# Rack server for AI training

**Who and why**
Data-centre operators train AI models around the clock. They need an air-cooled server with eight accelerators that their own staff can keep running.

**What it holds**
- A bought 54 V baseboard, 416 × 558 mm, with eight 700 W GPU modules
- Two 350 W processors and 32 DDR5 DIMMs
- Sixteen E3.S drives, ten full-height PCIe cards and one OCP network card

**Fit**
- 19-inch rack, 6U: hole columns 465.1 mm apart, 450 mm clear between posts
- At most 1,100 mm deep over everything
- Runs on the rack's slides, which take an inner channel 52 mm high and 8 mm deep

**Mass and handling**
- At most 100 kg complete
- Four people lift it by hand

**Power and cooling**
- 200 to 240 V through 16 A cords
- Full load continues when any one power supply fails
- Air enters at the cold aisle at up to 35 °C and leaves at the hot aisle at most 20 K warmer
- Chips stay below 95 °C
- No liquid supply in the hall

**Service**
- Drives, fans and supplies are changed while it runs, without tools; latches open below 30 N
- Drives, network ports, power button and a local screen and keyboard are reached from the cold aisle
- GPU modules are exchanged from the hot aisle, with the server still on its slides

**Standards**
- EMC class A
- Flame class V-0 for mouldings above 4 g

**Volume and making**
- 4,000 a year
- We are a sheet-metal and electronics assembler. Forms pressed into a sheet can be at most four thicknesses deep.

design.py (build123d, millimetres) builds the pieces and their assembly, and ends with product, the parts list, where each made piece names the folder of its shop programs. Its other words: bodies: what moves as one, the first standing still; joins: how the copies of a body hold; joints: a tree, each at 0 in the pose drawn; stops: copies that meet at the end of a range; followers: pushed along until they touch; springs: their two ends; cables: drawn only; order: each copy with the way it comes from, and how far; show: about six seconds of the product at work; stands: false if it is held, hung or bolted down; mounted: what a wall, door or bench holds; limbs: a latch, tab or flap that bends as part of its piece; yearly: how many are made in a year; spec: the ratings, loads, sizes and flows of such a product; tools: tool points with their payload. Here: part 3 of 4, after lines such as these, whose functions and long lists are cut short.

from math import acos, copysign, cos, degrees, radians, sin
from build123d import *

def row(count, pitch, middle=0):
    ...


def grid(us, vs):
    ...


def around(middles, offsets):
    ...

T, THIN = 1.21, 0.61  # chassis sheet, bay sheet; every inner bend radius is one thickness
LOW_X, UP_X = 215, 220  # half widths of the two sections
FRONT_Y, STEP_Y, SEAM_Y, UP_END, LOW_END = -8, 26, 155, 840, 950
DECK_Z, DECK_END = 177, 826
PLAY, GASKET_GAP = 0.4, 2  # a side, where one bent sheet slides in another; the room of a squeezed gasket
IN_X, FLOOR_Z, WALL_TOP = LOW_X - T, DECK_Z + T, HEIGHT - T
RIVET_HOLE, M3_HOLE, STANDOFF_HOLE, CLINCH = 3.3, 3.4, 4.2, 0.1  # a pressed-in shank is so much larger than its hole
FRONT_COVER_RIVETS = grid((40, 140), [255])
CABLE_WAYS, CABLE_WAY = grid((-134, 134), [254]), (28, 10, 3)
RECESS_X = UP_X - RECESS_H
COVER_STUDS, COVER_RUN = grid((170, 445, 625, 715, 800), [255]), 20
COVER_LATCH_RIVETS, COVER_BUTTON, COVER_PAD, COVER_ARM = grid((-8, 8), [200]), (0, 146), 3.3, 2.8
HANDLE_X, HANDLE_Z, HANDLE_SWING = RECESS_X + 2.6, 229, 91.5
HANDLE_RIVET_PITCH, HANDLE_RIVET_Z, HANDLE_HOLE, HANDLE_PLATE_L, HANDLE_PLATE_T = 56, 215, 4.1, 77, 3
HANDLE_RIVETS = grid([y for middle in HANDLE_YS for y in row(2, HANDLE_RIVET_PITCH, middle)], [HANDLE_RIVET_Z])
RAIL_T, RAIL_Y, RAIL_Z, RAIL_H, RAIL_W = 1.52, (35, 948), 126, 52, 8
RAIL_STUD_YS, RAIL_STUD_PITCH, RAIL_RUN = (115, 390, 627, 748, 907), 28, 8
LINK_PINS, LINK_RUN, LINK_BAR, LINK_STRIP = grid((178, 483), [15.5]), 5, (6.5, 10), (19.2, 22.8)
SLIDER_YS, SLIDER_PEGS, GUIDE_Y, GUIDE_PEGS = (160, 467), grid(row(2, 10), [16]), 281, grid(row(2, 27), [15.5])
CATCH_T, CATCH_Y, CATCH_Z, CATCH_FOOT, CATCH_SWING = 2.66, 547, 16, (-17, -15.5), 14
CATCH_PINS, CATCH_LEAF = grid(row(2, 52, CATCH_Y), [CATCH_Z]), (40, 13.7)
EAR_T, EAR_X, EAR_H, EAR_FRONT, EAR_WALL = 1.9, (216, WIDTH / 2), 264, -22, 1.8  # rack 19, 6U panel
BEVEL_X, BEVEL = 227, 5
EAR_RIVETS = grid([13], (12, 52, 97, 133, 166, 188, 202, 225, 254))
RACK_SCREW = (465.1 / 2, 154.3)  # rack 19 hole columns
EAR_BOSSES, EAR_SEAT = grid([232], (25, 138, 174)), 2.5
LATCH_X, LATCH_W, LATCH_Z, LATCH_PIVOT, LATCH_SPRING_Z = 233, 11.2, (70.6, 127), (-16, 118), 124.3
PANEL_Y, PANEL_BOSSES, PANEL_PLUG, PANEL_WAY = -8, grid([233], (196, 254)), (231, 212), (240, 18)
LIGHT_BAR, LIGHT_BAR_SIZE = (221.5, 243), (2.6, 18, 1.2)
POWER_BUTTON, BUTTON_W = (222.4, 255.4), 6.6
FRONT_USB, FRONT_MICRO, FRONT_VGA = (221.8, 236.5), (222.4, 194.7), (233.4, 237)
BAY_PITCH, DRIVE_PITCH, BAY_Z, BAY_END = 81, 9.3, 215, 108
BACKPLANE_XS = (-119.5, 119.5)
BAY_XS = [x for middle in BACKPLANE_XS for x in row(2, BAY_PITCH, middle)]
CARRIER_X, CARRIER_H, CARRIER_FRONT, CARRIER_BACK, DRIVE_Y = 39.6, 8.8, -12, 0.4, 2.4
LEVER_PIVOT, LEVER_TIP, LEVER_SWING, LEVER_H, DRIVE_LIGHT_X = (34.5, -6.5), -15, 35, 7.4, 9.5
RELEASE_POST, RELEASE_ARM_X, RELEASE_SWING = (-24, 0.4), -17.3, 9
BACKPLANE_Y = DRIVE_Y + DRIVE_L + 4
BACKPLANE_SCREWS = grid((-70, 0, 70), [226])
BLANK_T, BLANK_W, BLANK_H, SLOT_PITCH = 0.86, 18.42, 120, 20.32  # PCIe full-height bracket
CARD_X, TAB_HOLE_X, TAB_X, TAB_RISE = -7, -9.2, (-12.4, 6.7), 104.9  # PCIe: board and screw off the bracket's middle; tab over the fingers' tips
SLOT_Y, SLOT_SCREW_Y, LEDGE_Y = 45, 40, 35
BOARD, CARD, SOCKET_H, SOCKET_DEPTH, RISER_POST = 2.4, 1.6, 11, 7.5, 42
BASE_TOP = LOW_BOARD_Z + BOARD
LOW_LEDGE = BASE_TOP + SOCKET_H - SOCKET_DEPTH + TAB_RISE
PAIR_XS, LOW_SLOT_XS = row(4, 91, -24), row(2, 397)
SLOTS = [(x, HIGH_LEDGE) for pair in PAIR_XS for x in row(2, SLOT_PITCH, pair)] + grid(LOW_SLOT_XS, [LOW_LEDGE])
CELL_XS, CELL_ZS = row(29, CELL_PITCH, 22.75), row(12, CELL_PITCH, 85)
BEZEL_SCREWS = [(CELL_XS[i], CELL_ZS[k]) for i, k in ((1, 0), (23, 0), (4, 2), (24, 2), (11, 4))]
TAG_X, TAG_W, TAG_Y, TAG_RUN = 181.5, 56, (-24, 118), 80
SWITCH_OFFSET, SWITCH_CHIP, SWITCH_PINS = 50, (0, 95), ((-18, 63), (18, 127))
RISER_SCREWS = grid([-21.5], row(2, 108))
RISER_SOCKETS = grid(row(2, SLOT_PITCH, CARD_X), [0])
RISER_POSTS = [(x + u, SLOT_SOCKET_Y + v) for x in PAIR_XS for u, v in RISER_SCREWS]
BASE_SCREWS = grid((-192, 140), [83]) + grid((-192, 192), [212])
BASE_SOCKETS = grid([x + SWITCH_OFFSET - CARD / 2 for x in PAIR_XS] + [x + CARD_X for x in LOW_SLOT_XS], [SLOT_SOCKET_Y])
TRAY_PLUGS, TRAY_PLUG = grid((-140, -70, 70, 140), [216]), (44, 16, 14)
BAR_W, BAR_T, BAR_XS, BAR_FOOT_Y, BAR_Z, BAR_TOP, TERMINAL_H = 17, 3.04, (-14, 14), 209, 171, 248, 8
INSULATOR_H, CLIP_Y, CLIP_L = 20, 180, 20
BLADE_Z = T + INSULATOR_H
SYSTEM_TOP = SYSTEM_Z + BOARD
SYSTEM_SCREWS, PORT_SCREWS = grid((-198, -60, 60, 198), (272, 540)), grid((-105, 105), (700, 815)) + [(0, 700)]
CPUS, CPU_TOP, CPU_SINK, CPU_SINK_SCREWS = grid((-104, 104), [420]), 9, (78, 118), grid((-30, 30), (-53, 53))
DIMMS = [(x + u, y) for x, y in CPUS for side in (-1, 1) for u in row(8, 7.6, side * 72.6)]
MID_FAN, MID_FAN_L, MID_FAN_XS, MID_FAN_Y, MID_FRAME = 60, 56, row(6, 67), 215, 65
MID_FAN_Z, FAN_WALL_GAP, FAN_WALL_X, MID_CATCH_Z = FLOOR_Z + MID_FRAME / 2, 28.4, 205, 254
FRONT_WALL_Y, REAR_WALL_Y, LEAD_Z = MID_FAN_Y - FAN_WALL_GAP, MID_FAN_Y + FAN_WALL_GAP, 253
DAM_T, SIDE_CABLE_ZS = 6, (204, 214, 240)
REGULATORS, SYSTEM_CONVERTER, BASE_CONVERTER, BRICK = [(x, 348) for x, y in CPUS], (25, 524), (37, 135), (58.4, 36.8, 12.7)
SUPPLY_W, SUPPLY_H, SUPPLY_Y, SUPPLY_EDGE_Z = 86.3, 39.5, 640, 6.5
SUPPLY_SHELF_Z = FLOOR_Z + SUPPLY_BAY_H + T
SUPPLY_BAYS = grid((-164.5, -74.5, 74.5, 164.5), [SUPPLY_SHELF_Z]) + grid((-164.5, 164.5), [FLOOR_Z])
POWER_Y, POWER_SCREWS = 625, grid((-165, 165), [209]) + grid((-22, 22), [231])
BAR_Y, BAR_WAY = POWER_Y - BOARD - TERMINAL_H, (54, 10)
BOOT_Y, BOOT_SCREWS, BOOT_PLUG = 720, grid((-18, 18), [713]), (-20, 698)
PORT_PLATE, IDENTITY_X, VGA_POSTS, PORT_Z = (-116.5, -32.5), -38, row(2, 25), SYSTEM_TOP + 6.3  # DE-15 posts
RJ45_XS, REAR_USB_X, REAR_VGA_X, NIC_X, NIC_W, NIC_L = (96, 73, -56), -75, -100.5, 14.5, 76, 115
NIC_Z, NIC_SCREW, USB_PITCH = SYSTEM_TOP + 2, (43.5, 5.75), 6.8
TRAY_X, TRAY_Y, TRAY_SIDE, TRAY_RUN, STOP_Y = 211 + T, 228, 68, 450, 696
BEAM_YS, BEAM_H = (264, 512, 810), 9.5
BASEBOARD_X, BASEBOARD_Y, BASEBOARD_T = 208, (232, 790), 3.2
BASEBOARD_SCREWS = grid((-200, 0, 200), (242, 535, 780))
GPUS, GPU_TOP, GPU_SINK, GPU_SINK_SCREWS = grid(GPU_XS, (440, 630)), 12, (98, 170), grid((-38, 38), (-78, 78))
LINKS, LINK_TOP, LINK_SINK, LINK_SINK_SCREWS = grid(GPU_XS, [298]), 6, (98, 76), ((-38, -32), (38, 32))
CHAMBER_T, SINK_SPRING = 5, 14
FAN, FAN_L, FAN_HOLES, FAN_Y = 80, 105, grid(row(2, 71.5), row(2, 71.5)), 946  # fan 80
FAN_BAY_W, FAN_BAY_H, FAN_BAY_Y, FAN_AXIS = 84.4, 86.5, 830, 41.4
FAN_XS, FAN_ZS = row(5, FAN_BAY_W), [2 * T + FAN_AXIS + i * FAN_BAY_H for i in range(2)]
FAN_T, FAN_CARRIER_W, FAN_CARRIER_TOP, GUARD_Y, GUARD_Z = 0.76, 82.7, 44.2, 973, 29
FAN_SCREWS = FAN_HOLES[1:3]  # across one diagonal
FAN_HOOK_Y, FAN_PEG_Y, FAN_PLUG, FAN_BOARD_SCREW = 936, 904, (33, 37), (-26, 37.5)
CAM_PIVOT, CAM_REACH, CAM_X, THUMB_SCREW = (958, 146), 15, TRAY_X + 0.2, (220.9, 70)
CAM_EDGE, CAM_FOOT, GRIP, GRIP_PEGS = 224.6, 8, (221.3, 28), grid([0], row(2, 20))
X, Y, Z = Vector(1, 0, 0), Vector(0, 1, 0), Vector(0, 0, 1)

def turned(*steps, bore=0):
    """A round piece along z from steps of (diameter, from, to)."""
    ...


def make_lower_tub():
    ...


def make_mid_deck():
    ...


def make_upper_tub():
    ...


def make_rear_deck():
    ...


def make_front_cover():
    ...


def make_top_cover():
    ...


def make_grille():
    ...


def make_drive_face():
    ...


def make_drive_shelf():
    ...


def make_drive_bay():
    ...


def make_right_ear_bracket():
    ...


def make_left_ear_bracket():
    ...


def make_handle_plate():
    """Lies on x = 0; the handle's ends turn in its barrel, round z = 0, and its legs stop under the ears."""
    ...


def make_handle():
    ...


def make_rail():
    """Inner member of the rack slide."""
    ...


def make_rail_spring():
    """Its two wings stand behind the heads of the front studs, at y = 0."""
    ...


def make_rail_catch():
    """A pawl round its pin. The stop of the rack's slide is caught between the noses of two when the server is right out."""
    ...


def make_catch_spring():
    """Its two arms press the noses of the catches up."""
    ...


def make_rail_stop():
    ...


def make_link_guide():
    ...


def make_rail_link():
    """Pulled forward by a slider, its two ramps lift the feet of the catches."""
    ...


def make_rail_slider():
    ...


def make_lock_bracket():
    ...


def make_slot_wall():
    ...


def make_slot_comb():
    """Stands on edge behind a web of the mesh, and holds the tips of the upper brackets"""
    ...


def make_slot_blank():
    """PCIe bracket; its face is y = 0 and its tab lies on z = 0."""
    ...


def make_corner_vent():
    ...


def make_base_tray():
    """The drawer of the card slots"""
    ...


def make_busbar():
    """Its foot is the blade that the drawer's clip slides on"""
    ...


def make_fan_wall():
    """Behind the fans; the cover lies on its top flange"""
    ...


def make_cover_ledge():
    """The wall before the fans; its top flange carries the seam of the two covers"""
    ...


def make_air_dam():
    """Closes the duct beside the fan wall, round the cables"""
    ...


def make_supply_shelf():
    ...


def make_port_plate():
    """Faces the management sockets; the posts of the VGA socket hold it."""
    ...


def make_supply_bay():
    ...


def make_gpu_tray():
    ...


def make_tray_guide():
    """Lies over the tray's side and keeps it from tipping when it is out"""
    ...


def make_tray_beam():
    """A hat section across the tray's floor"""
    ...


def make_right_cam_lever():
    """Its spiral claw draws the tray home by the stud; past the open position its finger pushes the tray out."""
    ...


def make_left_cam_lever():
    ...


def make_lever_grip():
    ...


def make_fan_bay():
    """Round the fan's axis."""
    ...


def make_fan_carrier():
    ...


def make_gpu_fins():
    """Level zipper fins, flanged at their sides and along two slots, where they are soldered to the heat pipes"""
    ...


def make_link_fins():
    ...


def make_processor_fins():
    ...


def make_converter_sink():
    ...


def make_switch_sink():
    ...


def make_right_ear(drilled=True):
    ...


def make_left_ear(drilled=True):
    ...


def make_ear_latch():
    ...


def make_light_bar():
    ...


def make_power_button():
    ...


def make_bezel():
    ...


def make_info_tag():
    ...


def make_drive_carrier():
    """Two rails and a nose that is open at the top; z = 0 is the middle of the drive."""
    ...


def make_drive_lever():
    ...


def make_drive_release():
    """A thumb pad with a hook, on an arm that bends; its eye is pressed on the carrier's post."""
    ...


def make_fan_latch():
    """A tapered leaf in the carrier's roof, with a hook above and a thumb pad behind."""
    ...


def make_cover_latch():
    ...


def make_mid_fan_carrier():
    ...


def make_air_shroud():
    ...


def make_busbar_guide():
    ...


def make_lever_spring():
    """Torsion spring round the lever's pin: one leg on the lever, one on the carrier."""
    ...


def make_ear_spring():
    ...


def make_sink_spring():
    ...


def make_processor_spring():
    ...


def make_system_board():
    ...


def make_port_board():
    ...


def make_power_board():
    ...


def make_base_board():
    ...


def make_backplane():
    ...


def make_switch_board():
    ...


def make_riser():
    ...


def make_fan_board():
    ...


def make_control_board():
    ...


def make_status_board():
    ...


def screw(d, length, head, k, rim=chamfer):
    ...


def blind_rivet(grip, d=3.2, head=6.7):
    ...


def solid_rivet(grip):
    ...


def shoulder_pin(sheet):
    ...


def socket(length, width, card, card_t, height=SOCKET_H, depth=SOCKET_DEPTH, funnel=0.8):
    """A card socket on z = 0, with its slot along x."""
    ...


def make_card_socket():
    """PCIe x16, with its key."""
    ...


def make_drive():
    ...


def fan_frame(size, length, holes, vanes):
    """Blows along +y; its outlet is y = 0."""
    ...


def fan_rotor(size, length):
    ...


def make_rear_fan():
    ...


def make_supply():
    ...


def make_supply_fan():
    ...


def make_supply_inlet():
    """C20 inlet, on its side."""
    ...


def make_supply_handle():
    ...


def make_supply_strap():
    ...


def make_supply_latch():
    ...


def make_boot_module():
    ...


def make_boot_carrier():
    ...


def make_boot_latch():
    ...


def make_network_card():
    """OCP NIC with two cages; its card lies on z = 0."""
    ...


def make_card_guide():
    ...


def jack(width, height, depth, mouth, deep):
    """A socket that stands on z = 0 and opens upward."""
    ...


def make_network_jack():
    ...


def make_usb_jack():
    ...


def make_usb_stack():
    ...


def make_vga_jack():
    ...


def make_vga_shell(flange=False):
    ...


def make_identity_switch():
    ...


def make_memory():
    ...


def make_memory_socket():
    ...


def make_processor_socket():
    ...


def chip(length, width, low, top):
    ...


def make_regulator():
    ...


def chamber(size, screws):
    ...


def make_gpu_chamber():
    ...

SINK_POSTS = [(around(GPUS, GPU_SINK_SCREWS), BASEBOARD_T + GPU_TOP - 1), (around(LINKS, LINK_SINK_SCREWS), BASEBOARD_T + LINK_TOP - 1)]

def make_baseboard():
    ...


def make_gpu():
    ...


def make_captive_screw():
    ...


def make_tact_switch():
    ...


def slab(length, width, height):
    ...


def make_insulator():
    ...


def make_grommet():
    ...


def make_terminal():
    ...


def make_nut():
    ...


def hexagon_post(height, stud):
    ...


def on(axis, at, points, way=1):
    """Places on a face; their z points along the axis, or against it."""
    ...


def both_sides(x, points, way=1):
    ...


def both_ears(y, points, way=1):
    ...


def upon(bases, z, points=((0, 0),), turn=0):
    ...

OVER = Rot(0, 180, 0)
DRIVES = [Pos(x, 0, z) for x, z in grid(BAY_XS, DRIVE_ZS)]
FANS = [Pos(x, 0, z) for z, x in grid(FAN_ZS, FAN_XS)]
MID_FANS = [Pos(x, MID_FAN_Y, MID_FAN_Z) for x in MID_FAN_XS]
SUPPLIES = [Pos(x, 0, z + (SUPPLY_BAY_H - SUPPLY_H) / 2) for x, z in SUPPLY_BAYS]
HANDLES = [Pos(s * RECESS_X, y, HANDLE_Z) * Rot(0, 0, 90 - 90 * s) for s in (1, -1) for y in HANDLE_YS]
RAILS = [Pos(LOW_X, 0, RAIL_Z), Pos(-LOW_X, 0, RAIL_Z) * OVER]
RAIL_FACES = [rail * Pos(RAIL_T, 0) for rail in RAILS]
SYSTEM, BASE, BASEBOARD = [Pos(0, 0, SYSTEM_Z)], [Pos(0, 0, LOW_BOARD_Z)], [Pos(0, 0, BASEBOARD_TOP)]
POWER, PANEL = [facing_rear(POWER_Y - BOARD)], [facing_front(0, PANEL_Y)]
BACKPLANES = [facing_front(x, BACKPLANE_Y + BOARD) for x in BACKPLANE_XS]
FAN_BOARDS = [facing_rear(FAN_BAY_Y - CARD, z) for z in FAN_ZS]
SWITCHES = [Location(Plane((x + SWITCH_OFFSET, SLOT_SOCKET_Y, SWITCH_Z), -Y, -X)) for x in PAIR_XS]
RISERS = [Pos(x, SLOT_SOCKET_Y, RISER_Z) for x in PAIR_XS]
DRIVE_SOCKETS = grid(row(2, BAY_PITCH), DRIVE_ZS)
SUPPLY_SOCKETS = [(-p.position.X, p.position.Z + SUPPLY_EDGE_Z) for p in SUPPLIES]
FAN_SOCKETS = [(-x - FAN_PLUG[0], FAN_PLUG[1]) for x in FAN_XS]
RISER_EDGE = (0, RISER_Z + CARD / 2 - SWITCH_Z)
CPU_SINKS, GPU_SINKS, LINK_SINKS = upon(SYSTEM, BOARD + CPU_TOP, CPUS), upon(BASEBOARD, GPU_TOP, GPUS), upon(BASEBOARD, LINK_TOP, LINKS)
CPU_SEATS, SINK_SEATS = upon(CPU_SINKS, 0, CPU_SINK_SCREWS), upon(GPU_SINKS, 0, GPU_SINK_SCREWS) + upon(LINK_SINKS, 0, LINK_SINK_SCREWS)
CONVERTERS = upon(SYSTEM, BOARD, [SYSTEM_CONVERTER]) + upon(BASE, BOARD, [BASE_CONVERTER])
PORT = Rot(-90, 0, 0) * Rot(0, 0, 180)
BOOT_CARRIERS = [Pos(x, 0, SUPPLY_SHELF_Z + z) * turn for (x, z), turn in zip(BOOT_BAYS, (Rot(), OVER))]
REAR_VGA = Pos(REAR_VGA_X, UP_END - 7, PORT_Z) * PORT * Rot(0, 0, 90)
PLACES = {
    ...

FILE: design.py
    "Handle rivet": both_sides(RECESS_X + HANDLE_PLATE_T, HANDLE_RIVETS),
    "Link pin": [rail * place for rail in RAILS for place in on(X, RAIL_T, LINK_PINS)],

    "Catch pin": [rail * place for rail in RAILS for place in on(X, RAIL_T, CATCH_PINS)],
    "Ear rivet": both_sides(IN_X, EAR_RIVETS[:5], -1),
    "Panel rivet": both_sides(LOW_X + EAR_T, EAR_RIVETS[5:]),
    "Cover rivet": both_sides(UP_X + T, FRONT_COVER_RIVETS),
    "Cover stud": both_sides(UP_X + PLAY + T, COVER_STUDS, -1),
    "Latch rivet": on(Z, WALL_TOP - COVER_PAD - COVER_ARM, COVER_LATCH_RIVETS, -1),
    "Ear screw": both_ears(-EAR_SEAT, EAR_BOSSES),
    "Rack screw": both_ears(-EAR_T, [RACK_SCREW], -1),
    "Panel screw": both_ears(PANEL_Y, PANEL_BOSSES),
    "Ear pin": both_sides(BEVEL_X - 2.2, [LATCH_PIVOT]),
    "Ear spring": both_ears(-EAR_T, [(LATCH_X, LATCH_SPRING_Z)], -1),
    "Bezel screw": on(Y, SLOT_Y + T, BEZEL_SCREWS),
    "Slot screw": [Pos(x + TAB_HOLE_X, SLOT_SCREW_Y, z + BLANK_T + T * (z == LOW_LEDGE)) for x, z in SLOTS],
    "Base standoff": on(Z, T, BASE_SCREWS + RISER_POSTS),
    "Base screw": upon(BASE, BOARD, BASE_SCREWS),
    "Riser post": upon(BASE, BOARD, RISER_POSTS),
    "Riser screw": upon(RISERS, CARD, RISER_SCREWS),
    "Card socket": upon(BASE, BOARD, BASE_SOCKETS[:4], -90) + upon(BASE, BOARD, BASE_SOCKETS[4:], 90) + upon(SWITCHES, CARD, [RISER_EDGE], 180)
                   + upon(RISERS, CARD, RISER_SOCKETS, 90),
    "Push pin": upon(SWITCHES, CARD + 6, SWITCH_PINS),
    "Terminal": on(Y, POWER_Y - BOARD, grid(BAR_XS, [BAR_TOP]), -1),
    "Busbar stud": on(Z, 0, grid(BAR_XS, [BAR_FOOT_Y])),
    "Insulator": on(Z, T, grid(BAR_XS, [BAR_FOOT_Y])),
    "Busbar screw": on(Z, BLADE_Z + BAR_T, grid(BAR_XS, [BAR_FOOT_Y])) + on(Y, BAR_Y - BAR_T, grid(BAR_XS, [BAR_TOP]), -1),
    "System standoff": on(Z, DECK_Z, SYSTEM_SCREWS + PORT_SCREWS),
    "System screw": upon(SYSTEM, BOARD, SYSTEM_SCREWS + PORT_SCREWS),
    "Power screw": on(Y, POWER_Y - BOARD, POWER_SCREWS, -1),
    "Card screw": on(Y, UP_END + 1, around([(NIC_X, NIC_Z)], [NIC_SCREW])),
    "Boot screw": on(Z, SUPPLY_SHELF_Z + 1, BOOT_SCREWS),
    "Backplane screw": on(Y, BACKPLANE_Y + BOARD, [(x + u, z) for x in BACKPLANE_XS for u, z in BACKPLANE_SCREWS]),
    "Tray standoff": on(Z, T, BASEBOARD_SCREWS),
    "Baseboard screw": upon(BASEBOARD, 0, BASEBOARD_SCREWS),
    "Fan board screw": on(Y, FAN_BAY_Y - CARD, around(grid(FAN_XS, FAN_ZS), [FAN_BOARD_SCREW]), -1),
    "Fan screw": [fan * place for fan in FANS for place in on(Y, FAN_Y + FAN_T, FAN_SCREWS)],
    "Cam pin": both_sides(TRAY_X, [CAM_PIVOT]),
    "Thumb screw": both_ears(LOW_END + T, [THUMB_SCREW]),
}


def stand(places, piece):
    return [place * piece for place in (PLACES[places] if isinstance(places, str) else places)]


if __name__ == "__main__":
    rivet, m3x5, m3x8 = blind_rivet(2 * T), screw(3, 5, 5.6, 2.4), screw(3, 8, 5.6, 2.4)
    standoff, tapping = turned((4.2, 0, 12), bore=3), screw(2.9, 9.5, 5.5, 2.4)
    assembly = Compound(children=[
        make_lower_tub(),  # Lower tub-1
        make_mid_deck(),  # Mid deck-1
        make_upper_tub(),  # Upper tub-1
        make_rear_deck(),  # Rear deck-1
        *stand(RAILS, make_rail()),  # Rail
        *stand([p * Pos(CATCH_T / 2, *pin) * Rot(0, 0, a) for p in RAIL_FACES for pin, a in zip(CATCH_PINS, (0, 180))], make_rail_catch()),  # Rail catch
        *stand("Catch pin", turned((2.5 + CLINCH, -RAIL_T, 0), (3.1, 0, 2.9), (5, 2.9, 3.6))),  # Catch pin
        *stand(RAIL_FACES, make_catch_spring()),  # Catch spring
        *stand(RAIL_FACES, make_rail_stop()),  # Rail stop
        *stand([p * Pos(0, GUIDE_Y) for p in RAIL_FACES], make_link_guide()),  # Link guide
        *stand(RAIL_FACES, make_rail_link()),  # Rail link
        *stand([p * Pos(T, SLIDER_YS[0]) for p in RAIL_FACES], make_rail_slider()),  # Rail slider
        *stand([p * Pos(T, SLIDER_YS[1]) for p in RAIL_FACES], make_rail_slider()),  # Rear slider
        *stand([p * Pos(0, RAIL_STUD_YS[0]) for p in RAIL_FACES], make_rail_spring()),  # Rail spring
        *stand("Link pin", shoulder_pin(RAIL_T)),  # Link pin
        *stand(HANDLES, make_handle_plate()),  # Handle plate
        *stand([p * Pos(HANDLE_X - RECESS_X, 0) for p in HANDLES], make_handle()),  # Handle
        *stand("Handle rivet", blind_rivet(HANDLE_PLATE_T + T, 4, 8)),  # Handle rivet
        make_front_cover(),  # Front cover-1
        *stand("Cover rivet", rivet),  # Cover rivet
        make_top_cover(),  # Top cover-1
        *stand("Cover stud", turned((3 + CLINCH, 0, T), (3, T, 5))),  # Cover stud
        make_cover_latch(),  # Cover latch-1
        *stand("Latch rivet", blind_rivet(COVER_ARM + T)),  # Latch rivet
        *stand(on(Z, WALL_TOP - GASKET_GAP, grid(row(2, FAN_WALL_X + 16), [SEAM_Y])), slab(FAN_WALL_X - 16, 12, GASKET_GAP)),  # Seam gasket
        *stand(both_sides(LOW_X + EAR_T, [(STEP_Y + 3.5, 220)]), slab(76, 6, UP_X - T - LOW_X - EAR_T)),  # Corner gasket
        *stand("Tub stud", turned((5 + CLINCH, 0, T), (6, T, T + 1.6), (8.2, T + 1.6, T + 3))),  # Tub stud
        *stand("Deck rivet", rivet),  # Deck rivet
        *stand("Floor rivet", rivet),  # Floor rivet
        *stand("Fan wall rivet", blind_rivet(3 * T)),  # Fan wall rivet
        *stand("Ear rivet", blind_rivet(T + EAR_T)),  # Ear rivet
        *stand("Rear deck rivet", solid_rivet(2 * T)),  # Rear deck rivet
        make_right_ear_bracket(),  # Right ear bracket-1
        make_left_ear_bracket(),  # Left ear bracket-1
        make_right_ear(),  # Right ear-1
        make_left_ear(),  # Left ear-1
        *stand([Pos(x, 0) for x in (LATCH_X, -LATCH_X)], make_ear_latch()),  # Ear latch
        *stand("Ear pin", turned((2, 0, 16))),  # Ear pin
        *stand("Ear spring", make_ear_spring()),  # Ear spring
        *stand("Rack screw", make_captive_screw()),  # Rack screw
        Pos(-LIGHT_BAR[0], 0, LIGHT_BAR[1]) * make_light_bar(),  # Light bar-1
        Pos(POWER_BUTTON[0], 0, POWER_BUTTON[1]) * make_power_button(),  # Power button-1
        *stand(upon(PANEL, CARD, [POWER_BUTTON]), turned((3.5, 2.7, 5))),  # Switch plunger
        *stand("Ear screw", tapping),  # Ear screw
        *stand("Panel screw", screw(2.2, 6.5, 4.2, 1.8)),  # Panel screw
        PANEL[0] * make_status_board(),  # Status board-1
        PANEL[0] * make_control_board(),  # Control board-1
        *stand(upon(PANEL, CARD, [POWER_BUTTON]), make_tact_switch()),  # Switch body
        *stand(upon(PANEL, CARD, [FRONT_MICRO]), jack(3, 7.6, 9.4, (1.85, 6.9), 5)),  # Micro USB jack
        *stand(upon(PANEL, CARD, [FRONT_USB]), make_usb_jack()),  # USB jack
        *stand(upon(PANEL, CARD, [FRONT_VGA]), make_vga_jack()),  # VGA jack
        *stand(upon(PANEL, CARD, [FRONT_VGA]), make_vga_shell()),  # VGA shell
        make_grille(),  # Grille-1
        make_drive_face(),  # Drive face-1
        *stand("Panel rivet", blind_rivet(T + EAR_T)),  # Panel rivet
        *stand("Face stud", turned((3, 0, 6))),  # Face stud
        *stand("Face nut", make_nut()),  # Face nut
        make_drive_shelf(),  # Drive shelf-1
        *stand("Shelf rivet", rivet),  # Shelf rivet
        *stand([Pos(x, 0, BAY_Z) for x in BAY_XS], make_drive_bay()),  # Drive bay
        *stand(BACKPLANES, make_backplane()),  # Backplane
        *stand("Backplane screw", m3x5),  # Backplane screw
        *stand(upon(BACKPLANES, BOARD, DRIVE_SOCKETS), socket(28, 6, 24.2, CARD, 10, 6, 1.2)),  # Drive socket
        *stand(DRIVES, make_drive_carrier()),  # Drive carrier
        *stand(DRIVES, make_drive()),  # Drive
        *stand(DRIVES, make_drive_lever()),  # Drive lever
        *stand(DRIVES, make_drive_release()),  # Drive release
        *stand(upon(DRIVES, 0, [LEVER_PIVOT]), make_lever_spring()),  # Lever spring
        *stand(upon(DRIVES, 0, [LEVER_PIVOT]), turned((2, -4.4, 3.4), (3.4, 3.4, 4))),  # Lever pin
        *stand([p * Pos(DRIVE_LIGHT_X, CARRIER_FRONT) * PORT for p in DRIVES], turned((2 + CLINCH, 0, 2.5), (2, 2.5, 8))),  # Light pipe
        make_slot_wall(),  # Slot wall-1
        Pos(0, SLOT_Y + T, CELL_ZS[3] - T / 2) * make_slot_comb(),  # Slot comb-1
        *stand([Pos(x, SLOT_Y + T, z) for x, z in SLOTS], make_slot_blank()),  # Slot blank
        *stand([Pos(x, 0, LOW_LEDGE + BLANK_T) for x in LOW_SLOT_XS], make_corner_vent()),  # Corner vent
        *stand("Slot screw", m3x5),  # Slot screw
        make_bezel(),  # Bezel-1
        *stand("Bezel screw", tapping),  # Bezel screw
        Pos(TAG_X, 0, 2 * T) * make_info_tag(),  # Info tag-1
        make_base_tray(),  # Base tray-1
        *stand("Drawer nut", turned((4.2, -0.9, 0), (6.3, 0, 1.5), bore=3)),  # Drawer nut
        *stand("Drawer screw", screw(3, 5, 5.6, 2.4, fillet)),  # Drawer screw
        *stand("Base standoff", standoff),  # Base standoff
        BASE[0] * make_base_board(),  # Base board-1
        *stand("Base screw", m3x8),  # Base screw
        *stand("Card socket", make_card_socket()),  # Card socket
        *stand(SWITCHES, make_switch_board()),  # Switch board
        *stand(upon(SWITCHES, CARD, [SWITCH_CHIP]), chip(42, 42, 0, 3)),  # Switch chip
        *stand(upon(SWITCHES, CARD + 3, [SWITCH_CHIP]), make_switch_sink()),  # Switch sink
        *stand("Push pin", turned((5.5, 0, 2), (3, -7.6, 0), (3.8, -9, -7.6))),  # Push pin
        *stand(RISERS, make_riser()),  # Riser
        *stand("Riser post", hexagon_post(RISER_POST, 8)),  # Riser post
        *stand("Riser screw", m3x5),  # Riser screw
        *stand([Pos(x, y - TRAY_PLUG[1] / 2, BASE_TOP + TRAY_PLUG[2] / 2) * PORT for x, y in TRAY_PLUGS], socket(44, 14, 36.2, 6.2, 16, 10, 2)),  # Tray socket
        *stand([Pos(x, CLIP_Y, BLADE_Z + BAR_T / 2) * PORT for x in BAR_XS], socket(BAR_W + 4, 2 * (BLADE_Z - BASE_TOP) + BAR_T, BAR_W + 0.6, BAR_T, CLIP_L, 13, 1.4)),  # Busbar clip
        *stand("Busbar stud", turned((5, 0, 8))),  # Busbar stud
        *stand("Insulator", make_insulator()),  # Insulator
        *stand("Terminal", make_terminal()),  # Terminal
        *stand([Pos(x, 0) for x in BAR_XS], make_busbar()),  # Busbar
        *stand("Busbar screw", screw(5, 10, 9.5, 3.7)),  # Busbar screw
        Pos(0, BAR_Y - BAR_T / 2, FLOOR_Z) * make_busbar_guide(),  # Busbar guide-1
        *stand(CONVERTERS, slab(*BRICK)),  # Bus converter

        *stand(upon(CONVERTERS, BRICK[2]), make_converter_sink()),  # Converter sink
        make_fan_wall(),  # Fan wall-1
        make_cover_ledge(),  # Cover ledge-1
        *stand([Pos(0, REAR_WALL_Y + T + DAM_T / 2) * Rot(0, 0, a) for a in (0, 180)], make_air_dam()),  # Air dam
        *stand(on(Z, FLOOR_Z, CABLE_WAYS), make_grommet()),  # Grommet
        *stand(MID_FANS, make_mid_fan_carrier()),  # Mid fan carrier
        *stand([p * Pos(0, MID_FAN_L / 2) for p in MID_FANS], fan_frame(MID_FAN, MID_FAN_L, grid(row(2, 50), row(2, 50)), 5)),  # Mid fan
        *stand([p * Pos(0, MID_FAN_L / 2) for p in MID_FANS], fan_rotor(MID_FAN, MID_FAN_L)),  # Mid fan rotor
        *stand("System standoff", turned((4.2, 0, 4), bore=3)),  # System standoff
        SYSTEM[0] * make_system_board(),  # System board-1
        SYSTEM[0] * make_port_board(),  # Port board-1
        *stand("System screw", m3x5),  # System screw
        *stand(upon(SYSTEM, BOARD, CPUS), make_processor_socket()),  # Processor socket
        *stand(upon(SYSTEM, BOARD, CPUS), chip(56.5, 77.5, 4, CPU_TOP)),  # Processor
        *stand(upon(SYSTEM, BOARD, REGULATORS), make_regulator()),  # Regulator
        *stand(upon(SYSTEM, BOARD, DIMMS, 90), make_memory_socket()),  # Memory socket
        *stand(upon(SYSTEM, BOARD + 2, DIMMS, 90), make_memory()),  # Memory
        *stand(CPU_SINKS, chamber(CPU_SINK, CPU_SINK_SCREWS)),  # Processor chamber
        *stand(upon(CPU_SINKS, CHAMBER_T), make_processor_fins()),  # Processor fins
        *stand(upon(CPU_SEATS, CHAMBER_T), make_processor_spring()),  # Processor spring
        *stand(upon(CPU_SEATS + SINK_SEATS, -1), turned((3, -6, 0), (4, 0, 20), (9, 20, 23))),  # Sink screw
        make_air_shroud(),  # Air shroud-1
        *stand([Pos(x, UP_END - 21, SYSTEM_TOP + 6.75) * PORT for x in RJ45_XS], make_network_jack()),  # Network jack
        Pos(REAR_USB_X, UP_END - 14, PORT_Z) * PORT * make_usb_stack(),  # USB stack-1
        REAR_VGA * make_vga_jack(),  # Rear VGA jack-1
        REAR_VGA * make_vga_shell(flange=True),  # Rear VGA shell-1
        Pos(IDENTITY_X, UP_END - 8, PORT_Z) * PORT * make_identity_switch(),  # Identity switch-1
        Pos(IDENTITY_X, UP_END - 8, PORT_Z) * PORT * turned((3.5, 3.4, 7.5), (6.6, 7.5, 9.6)),  # Identity button-1
        make_port_plate(),  # Port plate-1
        *stand("Jack post", hexagon_post(5, 5)),  # Jack post
        Pos(NIC_X, UP_END - NIC_L - 10, SYSTEM_TOP + 2.8) * PORT * socket(70, 5.6, 64.2, CARD, 16, 6),  # Network socket-1
        Pos(NIC_X, 0, NIC_Z) * make_network_card(),  # Network card-1
        *stand([Pos(NIC_X, UP_END - 55, SYSTEM_TOP) * Rot(0, 0, a) for a in (0, 180)], make_card_guide()),  # Card guide
        *stand("Card screw", m3x5),  # Card screw
        *stand("Shelf screw", m3x5),  # Shelf screw
        make_supply_shelf(),  # Supply shelf-1
        *stand([Pos(x, 0, z) for x, z in SUPPLY_BAYS], make_supply_bay()),  # Supply bay
        POWER[0] * make_power_board(),  # Power board-1
        *stand("Power screw", m3x5),  # Power screw
        *stand(upon(POWER, BOARD, SUPPLY_SOCKETS), socket(66, 9, 60.3, CARD, 13, 9, 1.6)),  # Supply socket
        *stand(SUPPLIES, make_supply()),  # Supply
        *stand(SUPPLIES, make_supply_fan()),  # Supply fan
        *stand(SUPPLIES, make_supply_inlet()),  # Supply inlet
        *stand(SUPPLIES, make_supply_handle()),  # Supply handle
        *stand(SUPPLIES, make_supply_strap()),  # Supply strap
        *stand(SUPPLIES, make_supply_latch()),  # Supply latch
        Pos(0, 0, SUPPLY_SHELF_Z) * make_boot_module(),  # Boot module-1
        *stand(BOOT_CARRIERS, make_boot_carrier()),  # Boot carrier
        *stand(BOOT_CARRIERS, make_boot_latch()),  # Boot latch
        *stand("Boot screw", m3x5),  # Boot screw
        make_gpu_tray(),  # GPU tray-1
        *stand([Pos(0, (BASEBOARD_Y[0] + DECK_END) / 2) * Rot(0, 0, a) for a in (0, 180)], make_tray_guide()),  # Tray guide
        *stand([Pos(0, y, 2 * T) for y in BEAM_YS], make_tray_beam()),  # Tray beam
        *stand("Release screw", screw(4, 5, 7.6, 2.2, fillet)),  # Release screw
        *stand("Stop nut", turned((6.4, -0.9, 0), (8.7, 0, 2), bore=5)),  # Stop nut
        *stand("Stop screw", screw(5, 12, 9.5, 2.75, fillet)),  # Stop screw
        make_right_cam_lever(),  # Right cam lever-1
        make_left_cam_lever(),  # Left cam lever-1
        *stand([Pos(s * GRIP[0], LOW_END + T, GRIP[1]) for s in (1, -1)], make_lever_grip()),  # Lever grip
        *stand("Cam pin", shoulder_pin(T)),  # Cam pin
        *stand("Cam stud", turned((5 + CLINCH, 0, T), (5, T, 2.6))),  # Cam stud
        *stand([Pos(0, 0, THUMB_SCREW[1]) * turn for turn in (Rot(), OVER)], make_lock_bracket()),  # Lock bracket
        *stand("Thumb screw", screw(3, 4, 7, 7, fillet)),  # Thumb screw
        *stand("Tray standoff", standoff),  # Tray standoff
        BASE[0] * make_baseboard(),  # Baseboard-1
        *stand("Baseboard screw", m3x8),  # Baseboard screw
        *stand(upon(BASEBOARD, 0, GPUS), make_gpu()),  # GPU
        *stand(GPU_SINKS, make_gpu_chamber()),  # GPU chamber
        *stand(upon(GPU_SINKS, CHAMBER_T), make_gpu_fins()),  # GPU fins
        *stand(upon(BASEBOARD, 0, LINKS), chip(50, 50, 0, LINK_TOP)),  # Link switch
        *stand(LINK_SINKS, chamber(LINK_SINK, LINK_SINK_SCREWS)),  # Link chamber
        *stand(upon(LINK_SINKS, CHAMBER_T), make_link_fins()),  # Link fins
        *stand(upon(SINK_SEATS, CHAMBER_T), make_sink_spring()),  # Sink spring
        *stand(FANS, make_fan_bay()),  # Fan bay
        *stand(FAN_BOARDS, make_fan_board()),  # Fan board
        *stand("Fan board screw", screw(3, 4, 5.6, 2.4)),  # Fan board screw
        *stand(upon(FAN_BOARDS, CARD, FAN_SOCKETS), socket(12, 7, 8.2, 3.2, 9, 6, 1.4)),  # Fan socket
        *stand(FANS, make_fan_carrier()),  # Fan carrier
        *stand(FANS, make_fan_latch()),  # Fan latch
        *stand([p * Pos(0, FAN_Y) for p in FANS], make_rear_fan()),  # Rear fan
        *stand([p * Pos(0, FAN_Y) for p in FANS], fan_rotor(FAN, FAN_L)),  # Rear fan rotor
        *stand("Fan screw", screw(4, 8, 7.6, 2.2)),  # Fan screw
    ])


# The product
ZINC, BLACK, WHITE, ORANGE, GREEN = "zinc steel", "black plastic", "#dcdde2 plastic", "#ee6430 plastic", "#1d5c36 plastic"
GALVANISED, PLASTIC = "galvanised steel DX51D", "PC-ABS V0"


def made(material, finish, *names, **more):
    return {name: {"folder": name.lower().replace(" ", "_"), "material": material, "finish": finish, **more} for name in names}


def bought(what, *names, **more):
    return {name: {"bought": what, **more} for name in names}


def unit(what, name, material, finish, grams, **more):
    return bought(what, name, material=material, finish=finish, grams=grams, **more)


def thread(d, pitch, start, end, at=(0, 0), male=False):
    return {"male": male, "d": d, "pitch": pitch, "from": [*at, start], "to": [*at, end]}


def tapped(d, pitch, places):
    return [{"male": False, "d": d, "pitch": pitch, "from": list(a), "to": list(b)} for a, b in places]


SUPPLY, REAR_FAN, MIDDLE_FAN = "power supply 2800 W, 240 V to 54 V, 86 x 40 x 200, with fan 40 x 28 30 CFM, fuse and C20 inlet", "fan 80 x 105 counter-rotating 54 V 110 W 170 CFM 2200 Pa", "fan 60 x 56 counter-rotating 12 V 36 W 75 CFM 1400 Pa"
BOOT, TACT, THUMB = "boot module with two M.2 drives, 12 V 15 W", "push switch 6 x 6 x 5 for boards, 12 V 50 mA, 1.6 N", "thumb screw M3 x 4 with plastic cap"
FRONT_VIDEO, REAR_VIDEO, IDENTITY = "VGA socket DE-15, upright", "VGA socket DE-15, right-angle", "right-angle push switch with light for boards, 12 V 50 mA, 1.6 N"
STEEL = {"material": "mild steel", "finish": ZINC}
pieces = {
    **made(GALVANISED, ZINC, "Lower tub", "Mid deck", "Upper tub", "Rear deck", "Front cover", "Top cover", "Lock bracket", "Cover ledge", "Tray guide", "Tray beam",
           "Rail", "Rail link", "Right ear bracket", "Left ear bracket", "Drive shelf", "Drive bay", "Slot wall", "Slot comb", "Slot blank", "Corner vent", "Base tray", "Fan wall",
           "Supply shelf", "Port plate", "Supply bay", "GPU tray", "Fan bay", "Fan carrier", "Right cam lever", "Left cam lever"),
    **made(GALVANISED, "#3b3b3c paint", "Grille", "Drive face"),
    **made("stainless spring steel 301", "stainless steel", "Rail spring", "Catch spring", flexible=True),
    **made("stainless spring steel 301", "stainless steel", "Rail catch", "Rail stop"),
    **made("zinc", "nickel", "Handle plate"),
    **made("foam", "black foam", "Air dam"),
    **made("acetal (POM)", "#1f5fc4 plastic", "Rail slider", "Lever grip"),
    **made("acetal (POM)", WHITE, "Rear slider", folder="rail_slider"),
    **made("acetal (POM)", WHITE, "Link guide"),
    **made("stainless steel 304", "stainless steel", "Handle"),
    **made("spring steel", "steel", "Lever spring", "Ear spring", "Sink spring", "Processor spring"),
    **made("zinc", "#3a393f paint", "Right ear", "Left ear", "Ear latch"),
    **made(PLASTIC, "#34333b plastic", "Bezel"),
    **made(PLASTIC, "#3c3c3d plastic", "Drive lever"),
    **made(PLASTIC, BLACK, "Drive carrier", "Info tag", "Cover latch", "Mid fan carrier", "Air shroud"),
    **made(PLASTIC, ORANGE, "Fan latch"),
    **made("acetal (POM)", ORANGE, "Drive release"),
    **made("PBT-GF30 V0", BLACK, "Busbar guide"),
    **made("PC", "#1e8cff plastic", "Light bar"),
    **made("PC", "#b4d2be plastic", "Power button"),
    **made("copper", "black paint", "Busbar"),
    **made("aluminium 1050-H14", "nickel", "GPU fins", "Link fins", "Processor fins"),
    **made("aluminium 6063-T6", "aluminium", "Switch sink", "Converter sink"),
    **made("FR4", GREEN, "System board", "Port board", "Power board", "Base board", "Backplane", "Switch board", "Riser", "Fan board", "Control board", "Status board"),
    **bought("blind rivet 3.2 x 6, steel, low head", "Deck rivet", "Floor rivet", "Shelf rivet", "Cover rivet", grams=0.6, set=True, **STEEL),
    **bought("blind rivet 4 x 8, steel, low head", "Handle rivet", grams=1.2, set=True, **STEEL),
    **bought("blind rivet 3.2 x 8, steel, low head", "Fan wall rivet", "Ear rivet", "Panel rivet", "Latch rivet", grams=0.7, set=True, **STEEL),
    **bought("RIVET 3x2.42", "Rear deck rivet"),
    **bought("ISO7045 M3x4", "Fan board screw"),
    **bought("ISO7045 M3x5", "Backplane screw", "Slot screw", "Riser screw", "System screw", "Power screw", "Boot screw", "Drawer screw", "Shelf screw", "Card screw"),
    **bought("ISO7045 M3x8", "Base screw", "Baseboard screw"),
    **bought("ISO7045 M5x10", "Busbar screw"),
    **bought("ISO7380 M4x5", "Release screw"),
    **bought("ISO7380 M4x8", "Fan screw"),
    **bought("ISO7380 M5x12", "Stop screw"),
    **bought("TAPPING 2.9x9.5", "Ear screw", "Bezel screw"),
    **bought("TAPPING 2.2x6.5", "Panel screw"),
    **bought("CLINCH M5", "Stop nut"),
    **bought("CLINCH M3", "Drawer nut"),
    **bought("STUD M5x8", "Busbar stud"),
    **bought("STUD M3x6", "Face stud", finish="#3b3b3c paint"),
    **bought("ISO4032 M3", "Face nut"),
    **bought("STANDOFF M3x12", "Base standoff", "Tray standoff"),
    **bought("STANDOFF M3x4", "System standoff"),
    **bought("self-clinching keyhole stud 5 x 1.6", "Tub stud", grams=0.9, **STEEL),
    **bought("self-clinching pin 5 x 2.6", "Cam stud", grams=0.4, **STEEL),
    **bought("self-clinching pin 3 x 5", "Cover stud", grams=0.2, **STEEL),
    **bought("self-clinching shoulder pin 5 x 1.5", "Cam pin", "Link pin", grams=0.8, **STEEL),
    **bought("self-clinching shoulder pin 3 x 3", "Catch pin", grams=0.3, **STEEL),
    **bought("grooved pin 2 x 16", "Ear pin", grams=0.4, **STEEL),
    **bought("grooved pin with head 2 x 8", "Lever pin", grams=0.3, **STEEL),
    **bought("captive panel screw M5, spring-retracted, press-in", "Rack screw", grams=7, **STEEL),
    **bought("shoulder screw 4 x 20, M3", "Sink screw", grams=3, threads=[thread(3, 0.5, 0, -6, male=True)], **STEEL),
    **bought("hexagon standoff M3 x 42, male-female", "Riser post", grams=9, **STEEL,
             threads=[thread(3, 0.5, 0, -8, male=True), thread(3, 0.5, RISER_POST, RISER_POST - 7)]),
    **unit(THUMB, "Thumb screw", "mild steel", "#5b8fc7 plastic", 2, threads=[thread(3, 0.5, 0, -4, male=True)]),
    **unit("standoff insulator M5 x 20", "Insulator", "pbt", "#9c2a22 plastic", 9, threads=[thread(5, 0.8, 0, 8.5), thread(5, 0.8, INSULATOR_H, INSULATOR_H - 8.5)]),
    **unit("blind-mate busbar clip for a 3 mm blade, 54 V 170 A, float 1", "Busbar clip", "copper", BLACK, 25),
    **unit("conductive fabric-over-foam EMI gasket 12 x 2.8, self-adhesive", "Seam gasket", "foam", "grey fabric", 2),
    **unit("conductive fabric-over-foam EMI gasket 6 x 2.7, self-adhesive", "Corner gasket", "foam", "grey fabric", 1),
    **unit("oblong grommet 28 x 10", "Grommet", "rubber", "black rubber", 1),
    **unit("card guide for OCP NIC, soldered", "Card guide", "lcp", BLACK, 4),
    **unit("sprung push pin 3 x 8", "Push pin", "pa6", BLACK, 0.3, flexible=True),
    **unit("press-fit light pipe 2 x 8", "Light pipe", "pc", "#35d060 plastic", 0.03),
    **unit(TACT, "Switch body", "pa6", BLACK, 0.25),
    **unit(TACT, "Switch plunger", "pom", "grey plastic", 0.03),
    **unit("USB-A socket", "USB jack", "steel", "nickel", 2, inside=BLACK),
    **unit("micro-USB socket", "Micro USB jack", "steel", "nickel", 0.5, inside=BLACK),
    **unit("stacked USB-A socket, two ports", "USB stack", "steel", "nickel", 5, inside=BLACK),
    **unit(FRONT_VIDEO, "VGA jack", "pbt", "#20242c plastic", 3),
    **unit(FRONT_VIDEO, "VGA shell", "steel", "nickel", 3),
    **unit(REAR_VIDEO, "Rear VGA jack", "pbt", "#1f5fc4 plastic", 3),
    **unit(REAR_VIDEO, "Rear VGA shell", "steel", "nickel", 7, threads=[thread(3, 0.5, 7, 0, (0, v)) for v in VGA_POSTS]),
    **unit(IDENTITY, "Identity switch", "pa6", BLACK, 1),
    **unit(IDENTITY, "Identity button", "pom", BLACK, 0.2),
    **bought("D-sub jack post M3 x 5", "Jack post", grams=1, **STEEL, threads=[thread(3, 0.5, 0, -5, male=True), thread(3, 0.5, 5, 1)]),
    **unit("RJ45 jack, shielded", "Network jack", "steel", "nickel", 5, inside=BLACK),
    **unit("EDSFF 1C card edge connector", "Drive socket", "lcp", BLACK, 2),
    **unit("PCIe x16 card edge connector", "Card socket", "lcp", BLACK, 8),
    **unit("OCP 4C+ card edge connector", "Network socket", "lcp", BLACK, 6),
    **unit("power card edge connector 54 V 60 A", "Supply socket", "lcp", BLACK, 14),
    **unit("backplane connector 54 V 40 A and 64 lanes", "Tray socket", "lcp", BLACK, 25),
    **unit("blind-mate fan connector 54 V 3 A", "Fan socket", "lcp", BLACK, 1),
    **unit("DDR5 DIMM socket with end latches", "Memory socket", "lcp", BLACK, 9),
    **unit("solder terminal M5, 180 A", "Terminal", "brass", "tin", 9, threads=[thread(5, 0.8, TERMINAL_H, 0)]),
    **unit("processor socket LGA 4677 with bolster plate", "Processor socket", "steel", "steel", 190,
           threads=[thread(3, 0.5, CPU_TOP - 1, 0.5, at) for at in CPU_SINK_SCREWS]),
    **unit("processor chip 350 W", "Processor", "copper", "nickel", 120),
    **unit("regulator module 12 V to 1.8 V 200 A, with heat sink", "Regulator", "aluminium", "aluminium", 50),
    **unit("quarter-brick bus converter 54 V to 12 V 170 A", "Bus converter", "FR4", "#26282a plastic", 85),
    **unit("PCIe switch chip 35 W", "Switch chip", "copper", "nickel", 20),
    **unit("GPU link switch chip 70 W", "Link switch", "copper", "nickel", 45),
    **unit("GPU module chip 700 W 54 V", "GPU", "FR4", "#26282a plastic", 600),
    **unit("DDR5 DIMM 128 GB 10 W", "Memory", "FR4", GREEN, 25),
    **unit("E3.S drive 7.68 TB 12 V 20 W", "Drive", "aluminium", "aluminium", 110),
    **unit("OCP NIC 3.0, two ports, 12 V 20 W", "Network card", "steel", "nickel", 120, inside=BLACK),
    **unit("vapour chamber 78 x 118 x 5", "Processor chamber", "copper", "copper", 230),
    **unit("vapour chamber 98 x 170 x 5 with sixteen upright heat pipes 8 x 130, flattened", "GPU chamber", "copper", "copper", 740),
    **unit("vapour chamber 98 x 76 x 5", "Link chamber", "copper", "copper", 190),
    **unit("eight-GPU baseboard 54 V with stiffener, fused outputs and fan controller, float 1", "Baseboard", "FR4", GREEN, 7000,
           threads=[thread(3, 0.5, top, top - 7.5, at) for posts, top in SINK_POSTS for at in posts]),
    **unit(BOOT, "Boot module", "steel", ZINC, 260, inside=BLACK),
    **unit(BOOT, "Boot carrier", "steel", ZINC, 20, inside=BLACK),
    **unit(BOOT, "Boot latch", "pc", ORANGE, 0.1),
    **unit(MIDDLE_FAN, "Mid fan", "pbt", BLACK, 140),
    **unit(MIDDLE_FAN, "Mid fan rotor", "pbt", BLACK, 60),
    **unit(REAR_FAN, "Rear fan", "pbt", BLACK, 420, threads=tapped(4, 0.7, [((x, 0, z), (x, -10, z)) for x, z in FAN_HOLES])),
    **unit(REAR_FAN, "Rear fan rotor", "pbt", "#2c2c2e plastic", 160),
    **unit(SUPPLY, "Supply", "steel", ZINC, 1250),
    **unit(SUPPLY, "Supply fan", "pbt", BLACK, 50),
    **unit(SUPPLY, "Supply inlet", "pa6", BLACK, 20),
    **unit(SUPPLY, "Supply handle", "pc", "clear", 5),
    **unit(SUPPLY, "Supply strap", "pa6", BLACK, 2),
    **unit(SUPPLY, "Supply latch", "pc", ORANGE, 3, flexible=True),
}


def n(name, count=None, first=1):
    """The names of a piece's copies."""
    return [f"{name}-{first + i}" for i in range(count or len(PLACES[name]))]


def one(i, *names):
    return [f"{name}-{i}" for name in names]


def joined(how, copies, *hosts):
    """Joins the copies, in equal shares, to the hosts."""
    return [[copy, hosts[i * len(hosts) // len(copies)], how] for i, copy in enumerate(copies)]


EARS, LEVERS = ["Right ear-1", "Left ear-1"], ["Right cam lever-1", "Left cam lever-1"]
EAR_BRACKETS, LOCKS = ["Right ear bracket-1", "Left ear bracket-1"], n("Lock bracket", 2)
PORTS = [*n("Network jack", 3), "Network socket-1", "USB stack-1", "Rear VGA shell-1", "Identity switch-1", *n("Card guide", 2)]
SUPPLY_PARTS = ("Supply", "Supply fan", "Supply inlet", "Supply handle", "Supply strap", "Supply latch")

RIVETED = {
    "Deck rivet": (["Lower tub-1"], ["Mid deck-1"]), "Floor rivet": (["Upper tub-1"], ["Mid deck-1"]), "Rear deck rivet": (["Lower tub-1"], ["Rear deck-1"]),
    "Fan wall rivet": (["Mid deck-1"], ["Cover ledge-1", "Fan wall-1"] * 4), "Shelf rivet": (["Upper tub-1"], ["Drive shelf-1"]),
    "Handle rivet": (["Upper tub-1"], n("Handle plate", 4)), "Ear rivet": (["Lower tub-1"], EAR_BRACKETS),
    "Panel rivet": (EAR_BRACKETS, ["Grille-1", "Drive face-1"] * 2), "Cover rivet": (["Upper tub-1"], ["Front cover-1"]), "Latch rivet": (["Top cover-1"], ["Cover latch-1"]),
}
joins = [
    *[join for rivet, sheets in RIVETED.items() for hosts in sheets for join in joined("stake", n(rivet), *hosts)],  # their tails are upset
    *joined("press", n("Tub stud") + n("Cam stud") + n("Stop nut") + n("Busbar stud"), "Lower tub-1"),
    *[join for name, count in (("Link pin", 4), ("Catch pin", 4), ("Link guide", 2)) for join in joined("press", n(name, count), *n("Rail", 2))],
    *joined("press", n("Rail slider", 2) + n("Rear slider", 2), *n("Rail link", 2) * 2),
    *joined("press", n("Lever grip", 2), *LEVERS),
    *joined("press", n("Cover stud"), "Top cover-1"),
    *joined("press", n("Face stud"), "Drive face-1"),
    *joined("press", n("Base standoff") + n("Drawer nut"), "Base tray-1"),
    *joined("press", n("System standoff"), "Upper tub-1"),
    *joined("press", n("Tray standoff") + n("Cam pin"), "GPU tray-1"),
    *joined("press", n("Rack screw"), *EAR_BRACKETS),
    *joined("press", n("Ear pin"), *EARS),
    ["Light bar-1", "Left ear-1", "press"], ["Busbar guide-1", "Upper tub-1", "press"],
    *joined("press", n("Lever pin", 16), *n("Drive carrier", 16)),
    *joined("press", n("Drive release", 16), *n("Drive carrier", 16)),
    *joined("press", n("Light pipe", 16), *n("Drive lever", 16)),
    *joined("weld", LOCKS + n("Tray guide", 2), "Lower tub-1"),  # spot welds, as are those below
    ["Slot wall-1", "Base tray-1", "weld"], ["Slot comb-1", "Slot wall-1", "weld"],
    *joined("weld", n("Tray beam", 3), "GPU tray-1"),
    *joined("weld", n("Rail spring", 2) + n("Catch spring", 2) + n("Rail stop", 2), *n("Rail", 2) * 3),
    *joined("weld", n("Drive bay", 4), "Drive shelf-1"),
    *joined("weld", n("Supply bay", 6), "Supply shelf-1"),
    *joined("weld", [f"Fan bay-{i}" for i in (1, 5, 6, 10)], "GPU tray-1"),
    *[[f"Fan bay-{i}", f"Fan bay-{i + 1}", "weld"] for i in (1, 2, 3, 4, 6, 7, 8, 9)],
    *joined("solder", n("Card socket", 6) + n("Tray socket", 4) + n("Busbar clip", 2) + ["Bus converter-2"], "Base board-1"),
    *joined("solder", n("Card socket", 4, 7), *n("Switch board", 4)),
    *joined("solder", n("Switch chip", 4), *n("Switch board", 4)),
    *joined("solder", n("Card socket", 8, 11), *n("Riser", 4)),
    *joined("solder", n("Drive socket", 16), *n("Backplane", 2)),
    *joined("solder", n("Fan socket", 10), *n("Fan board", 2)),
    *joined("solder", n("Supply socket", 6) + n("Terminal"), "Power board-1"),
    *joined("solder", one(1, "Switch body", "USB jack", "VGA jack", "Micro USB jack"), "Control board-1"),
    *joined("solder", n("Processor socket", 2) + n("Memory socket", 32) + n("Regulator", 2) + ["Bus converter-1"], "System board-1"),
    *joined("solder", PORTS, "Port board-1"),
    *joined("solder", n("Link switch", 4), "Baseboard-1"),
    *[join for chip, count in (("Processor", 2), ("GPU", 8), ("Link", 4)) for join in joined("solder", n(f"{chip} fins", count), *n(f"{chip} chamber", count))],
    *joined("glue", n("Converter sink", 2), *n("Bus converter", 2)),  # thermal adhesive
    *joined("glue", n("Seam gasket", 2), "Cover ledge-1"),
    *joined("glue", n("Corner gasket", 2), *EAR_BRACKETS),
    *joined("glue", n("Air dam", 2), "Fan wall-1"),
    *joined("press", n("Switch board", 4), *n("Card socket", 4)),  # the sockets' contacts grip the cards
    *joined("press", n("Riser", 4), *n("Card socket", 4, 7)),
    *joined("press", n("GPU", 8), "Baseboard-1"),
    *joined("rests", n("Processor", 2), *n("Processor socket", 2)),  # under its sprung sink
    *joined("snap", n("Memory", 32), *n("Memory socket", 32)),
    *joined("snap", n("Drive", 16), *n("Drive carrier", 16)),
    *joined("snap", n("Push pin"), *n("Switch board", 4)),
    *joined("snap", n("Mid fan carrier", 6), "Cover ledge-1"),
    *joined("snap", n("Grommet", 2), "Mid deck-1"),
    ["Air shroud-1", "Upper tub-1", "rests"],
]

bodies = {
    "chassis": ["Lower tub-1"],
    "tray": ["GPU tray-1", "Baseboard-1", *n("Tray standoff"), *n("Baseboard screw"), *n("GPU", 8), *n("GPU chamber", 8), *n("GPU fins", 8),
             *n("Link switch", 4), *n("Link chamber", 4), *n("Link fins", 4), *n("Sink spring", 40), *n("Sink screw", 40, 9), *n("Tray beam", 3),
             *n("Fan bay", 10), *n("Fan board", 2), *n("Fan board screw"), *n("Fan socket", 10), *n("Cam pin")],
    "drawer": ["Base tray-1", "Slot wall-1", "Slot comb-1", "Bezel-1", "Base board-1", "Bus converter-2", "Converter sink-2", *n("Drawer nut"), *n("Slot blank", 10), *n("Corner vent", 2),
               *n("Slot screw"), *n("Bezel screw"), *n("Base standoff"), *n("Base screw"), *n("Card socket"), *n("Tray socket", 4), *n("Busbar clip", 2),
               *n("Switch board", 4), *n("Switch chip", 4), *n("Switch sink", 4), *n("Push pin"), *n("Riser", 4), *n("Riser post"), *n("Riser screw")],
}
joints, stops, limbs, springs, followers = [], [], [], [], []


def moving(name, copies, kind, at, axis, travel=None, on="chassis", ends=(), **more):
    """A body on its joint; ends lists the two copies that meet at the start of its travel and at the end."""
    bodies[name] = copies
    joints.append({"name": name, "type": kind, "on": on, "moves": name, "at": at, "axis": axis, **({"range": [0, travel]} if travel else {}), **more})
    stops.extend({"joint": name, "at": end, "between": pair} for end, pair in zip((0, travel), ends))


def bending(name, copy, low, high, root, axis, angle):
    limbs.append({"name": name, "of": copy, "box": [low, high], "at": root, "axis": axis, "range": [0, angle]})
    return {name: angle}


for i, place in enumerate(DRIVES, 1):
    at, lever = place.position, one(i, "Drive lever", "Drive carrier")
    pivot = at + LEVER_PIVOT
    moving(f"drive {i}", one(i, "Drive carrier", "Drive", "Drive release", "Lever pin", "Lever spring"), "slide", at, -Y, 125,
           ends=[one(i, "Drive", "Drive socket")], comes_out=True, after={f"lever {i}": LEVER_SWING})
    freed = bending(f"release {i}", f"Drive release-{i}", (-31, -13, -4), (-14, -1.6, 4), at + (RELEASE_ARM_X, -1.6, 0), -Z, RELEASE_SWING)
    moving(f"lever {i}", one(i, "Drive lever", "Light pipe"), "hinge", pivot, Z, LEVER_SWING, f"drive {i}", after=freed, holds_by=one(i, "Drive release", "Drive lever"))
    stops.append({"joint": f"lever {i}", "at": LEVER_SWING, "between": lever})
    springs.append({"copy": f"Lever spring-{i}", "from": [f"drive {i}", pivot + (-2.3, 6.7, 3.1)], "to": [f"lever {i}", pivot + (-8.7, -2.8, 1.5)]})
for i, place in enumerate(SUPPLIES, 1):
    root = place.position + (1.8 - SUPPLY_W / 2, UP_END - 47.5, SUPPLY_H / 2)
    moving(f"supply {i}", one(i, *SUPPLY_PARTS[:-1]), "slide", place.position, Y, 215, ends=[one(i, "Supply", "Supply socket")], comes_out=True,
           after={f"supply latch {i}": 2.4})
    moving(f"supply latch {i}", one(i, "Supply latch"), "hinge", root, -Z, 2.4, f"supply {i}", flexes=f"Supply latch-{i}")
for i, place in enumerate(MID_FANS, 1):
    moving(f"mid rotor {i}", one(i, "Mid fan rotor"), "hinge", place.position, Y)
for i, place in enumerate(HANDLES, 1):
    side = copysign(1, place.position.X)
    moving(f"handle {i}", one(i, "Handle"), "hinge", (side * HANDLE_X, place.position.Y, HANDLE_Z), Y * -side, HANDLE_SWING,
           ends=[[f"Handle-{i}", "Upper tub-1"], one(i, "Handle", "Handle plate")], holds_by="hand")
undone = {f"release screw {i}": 3600 for i in range(1, 11)}
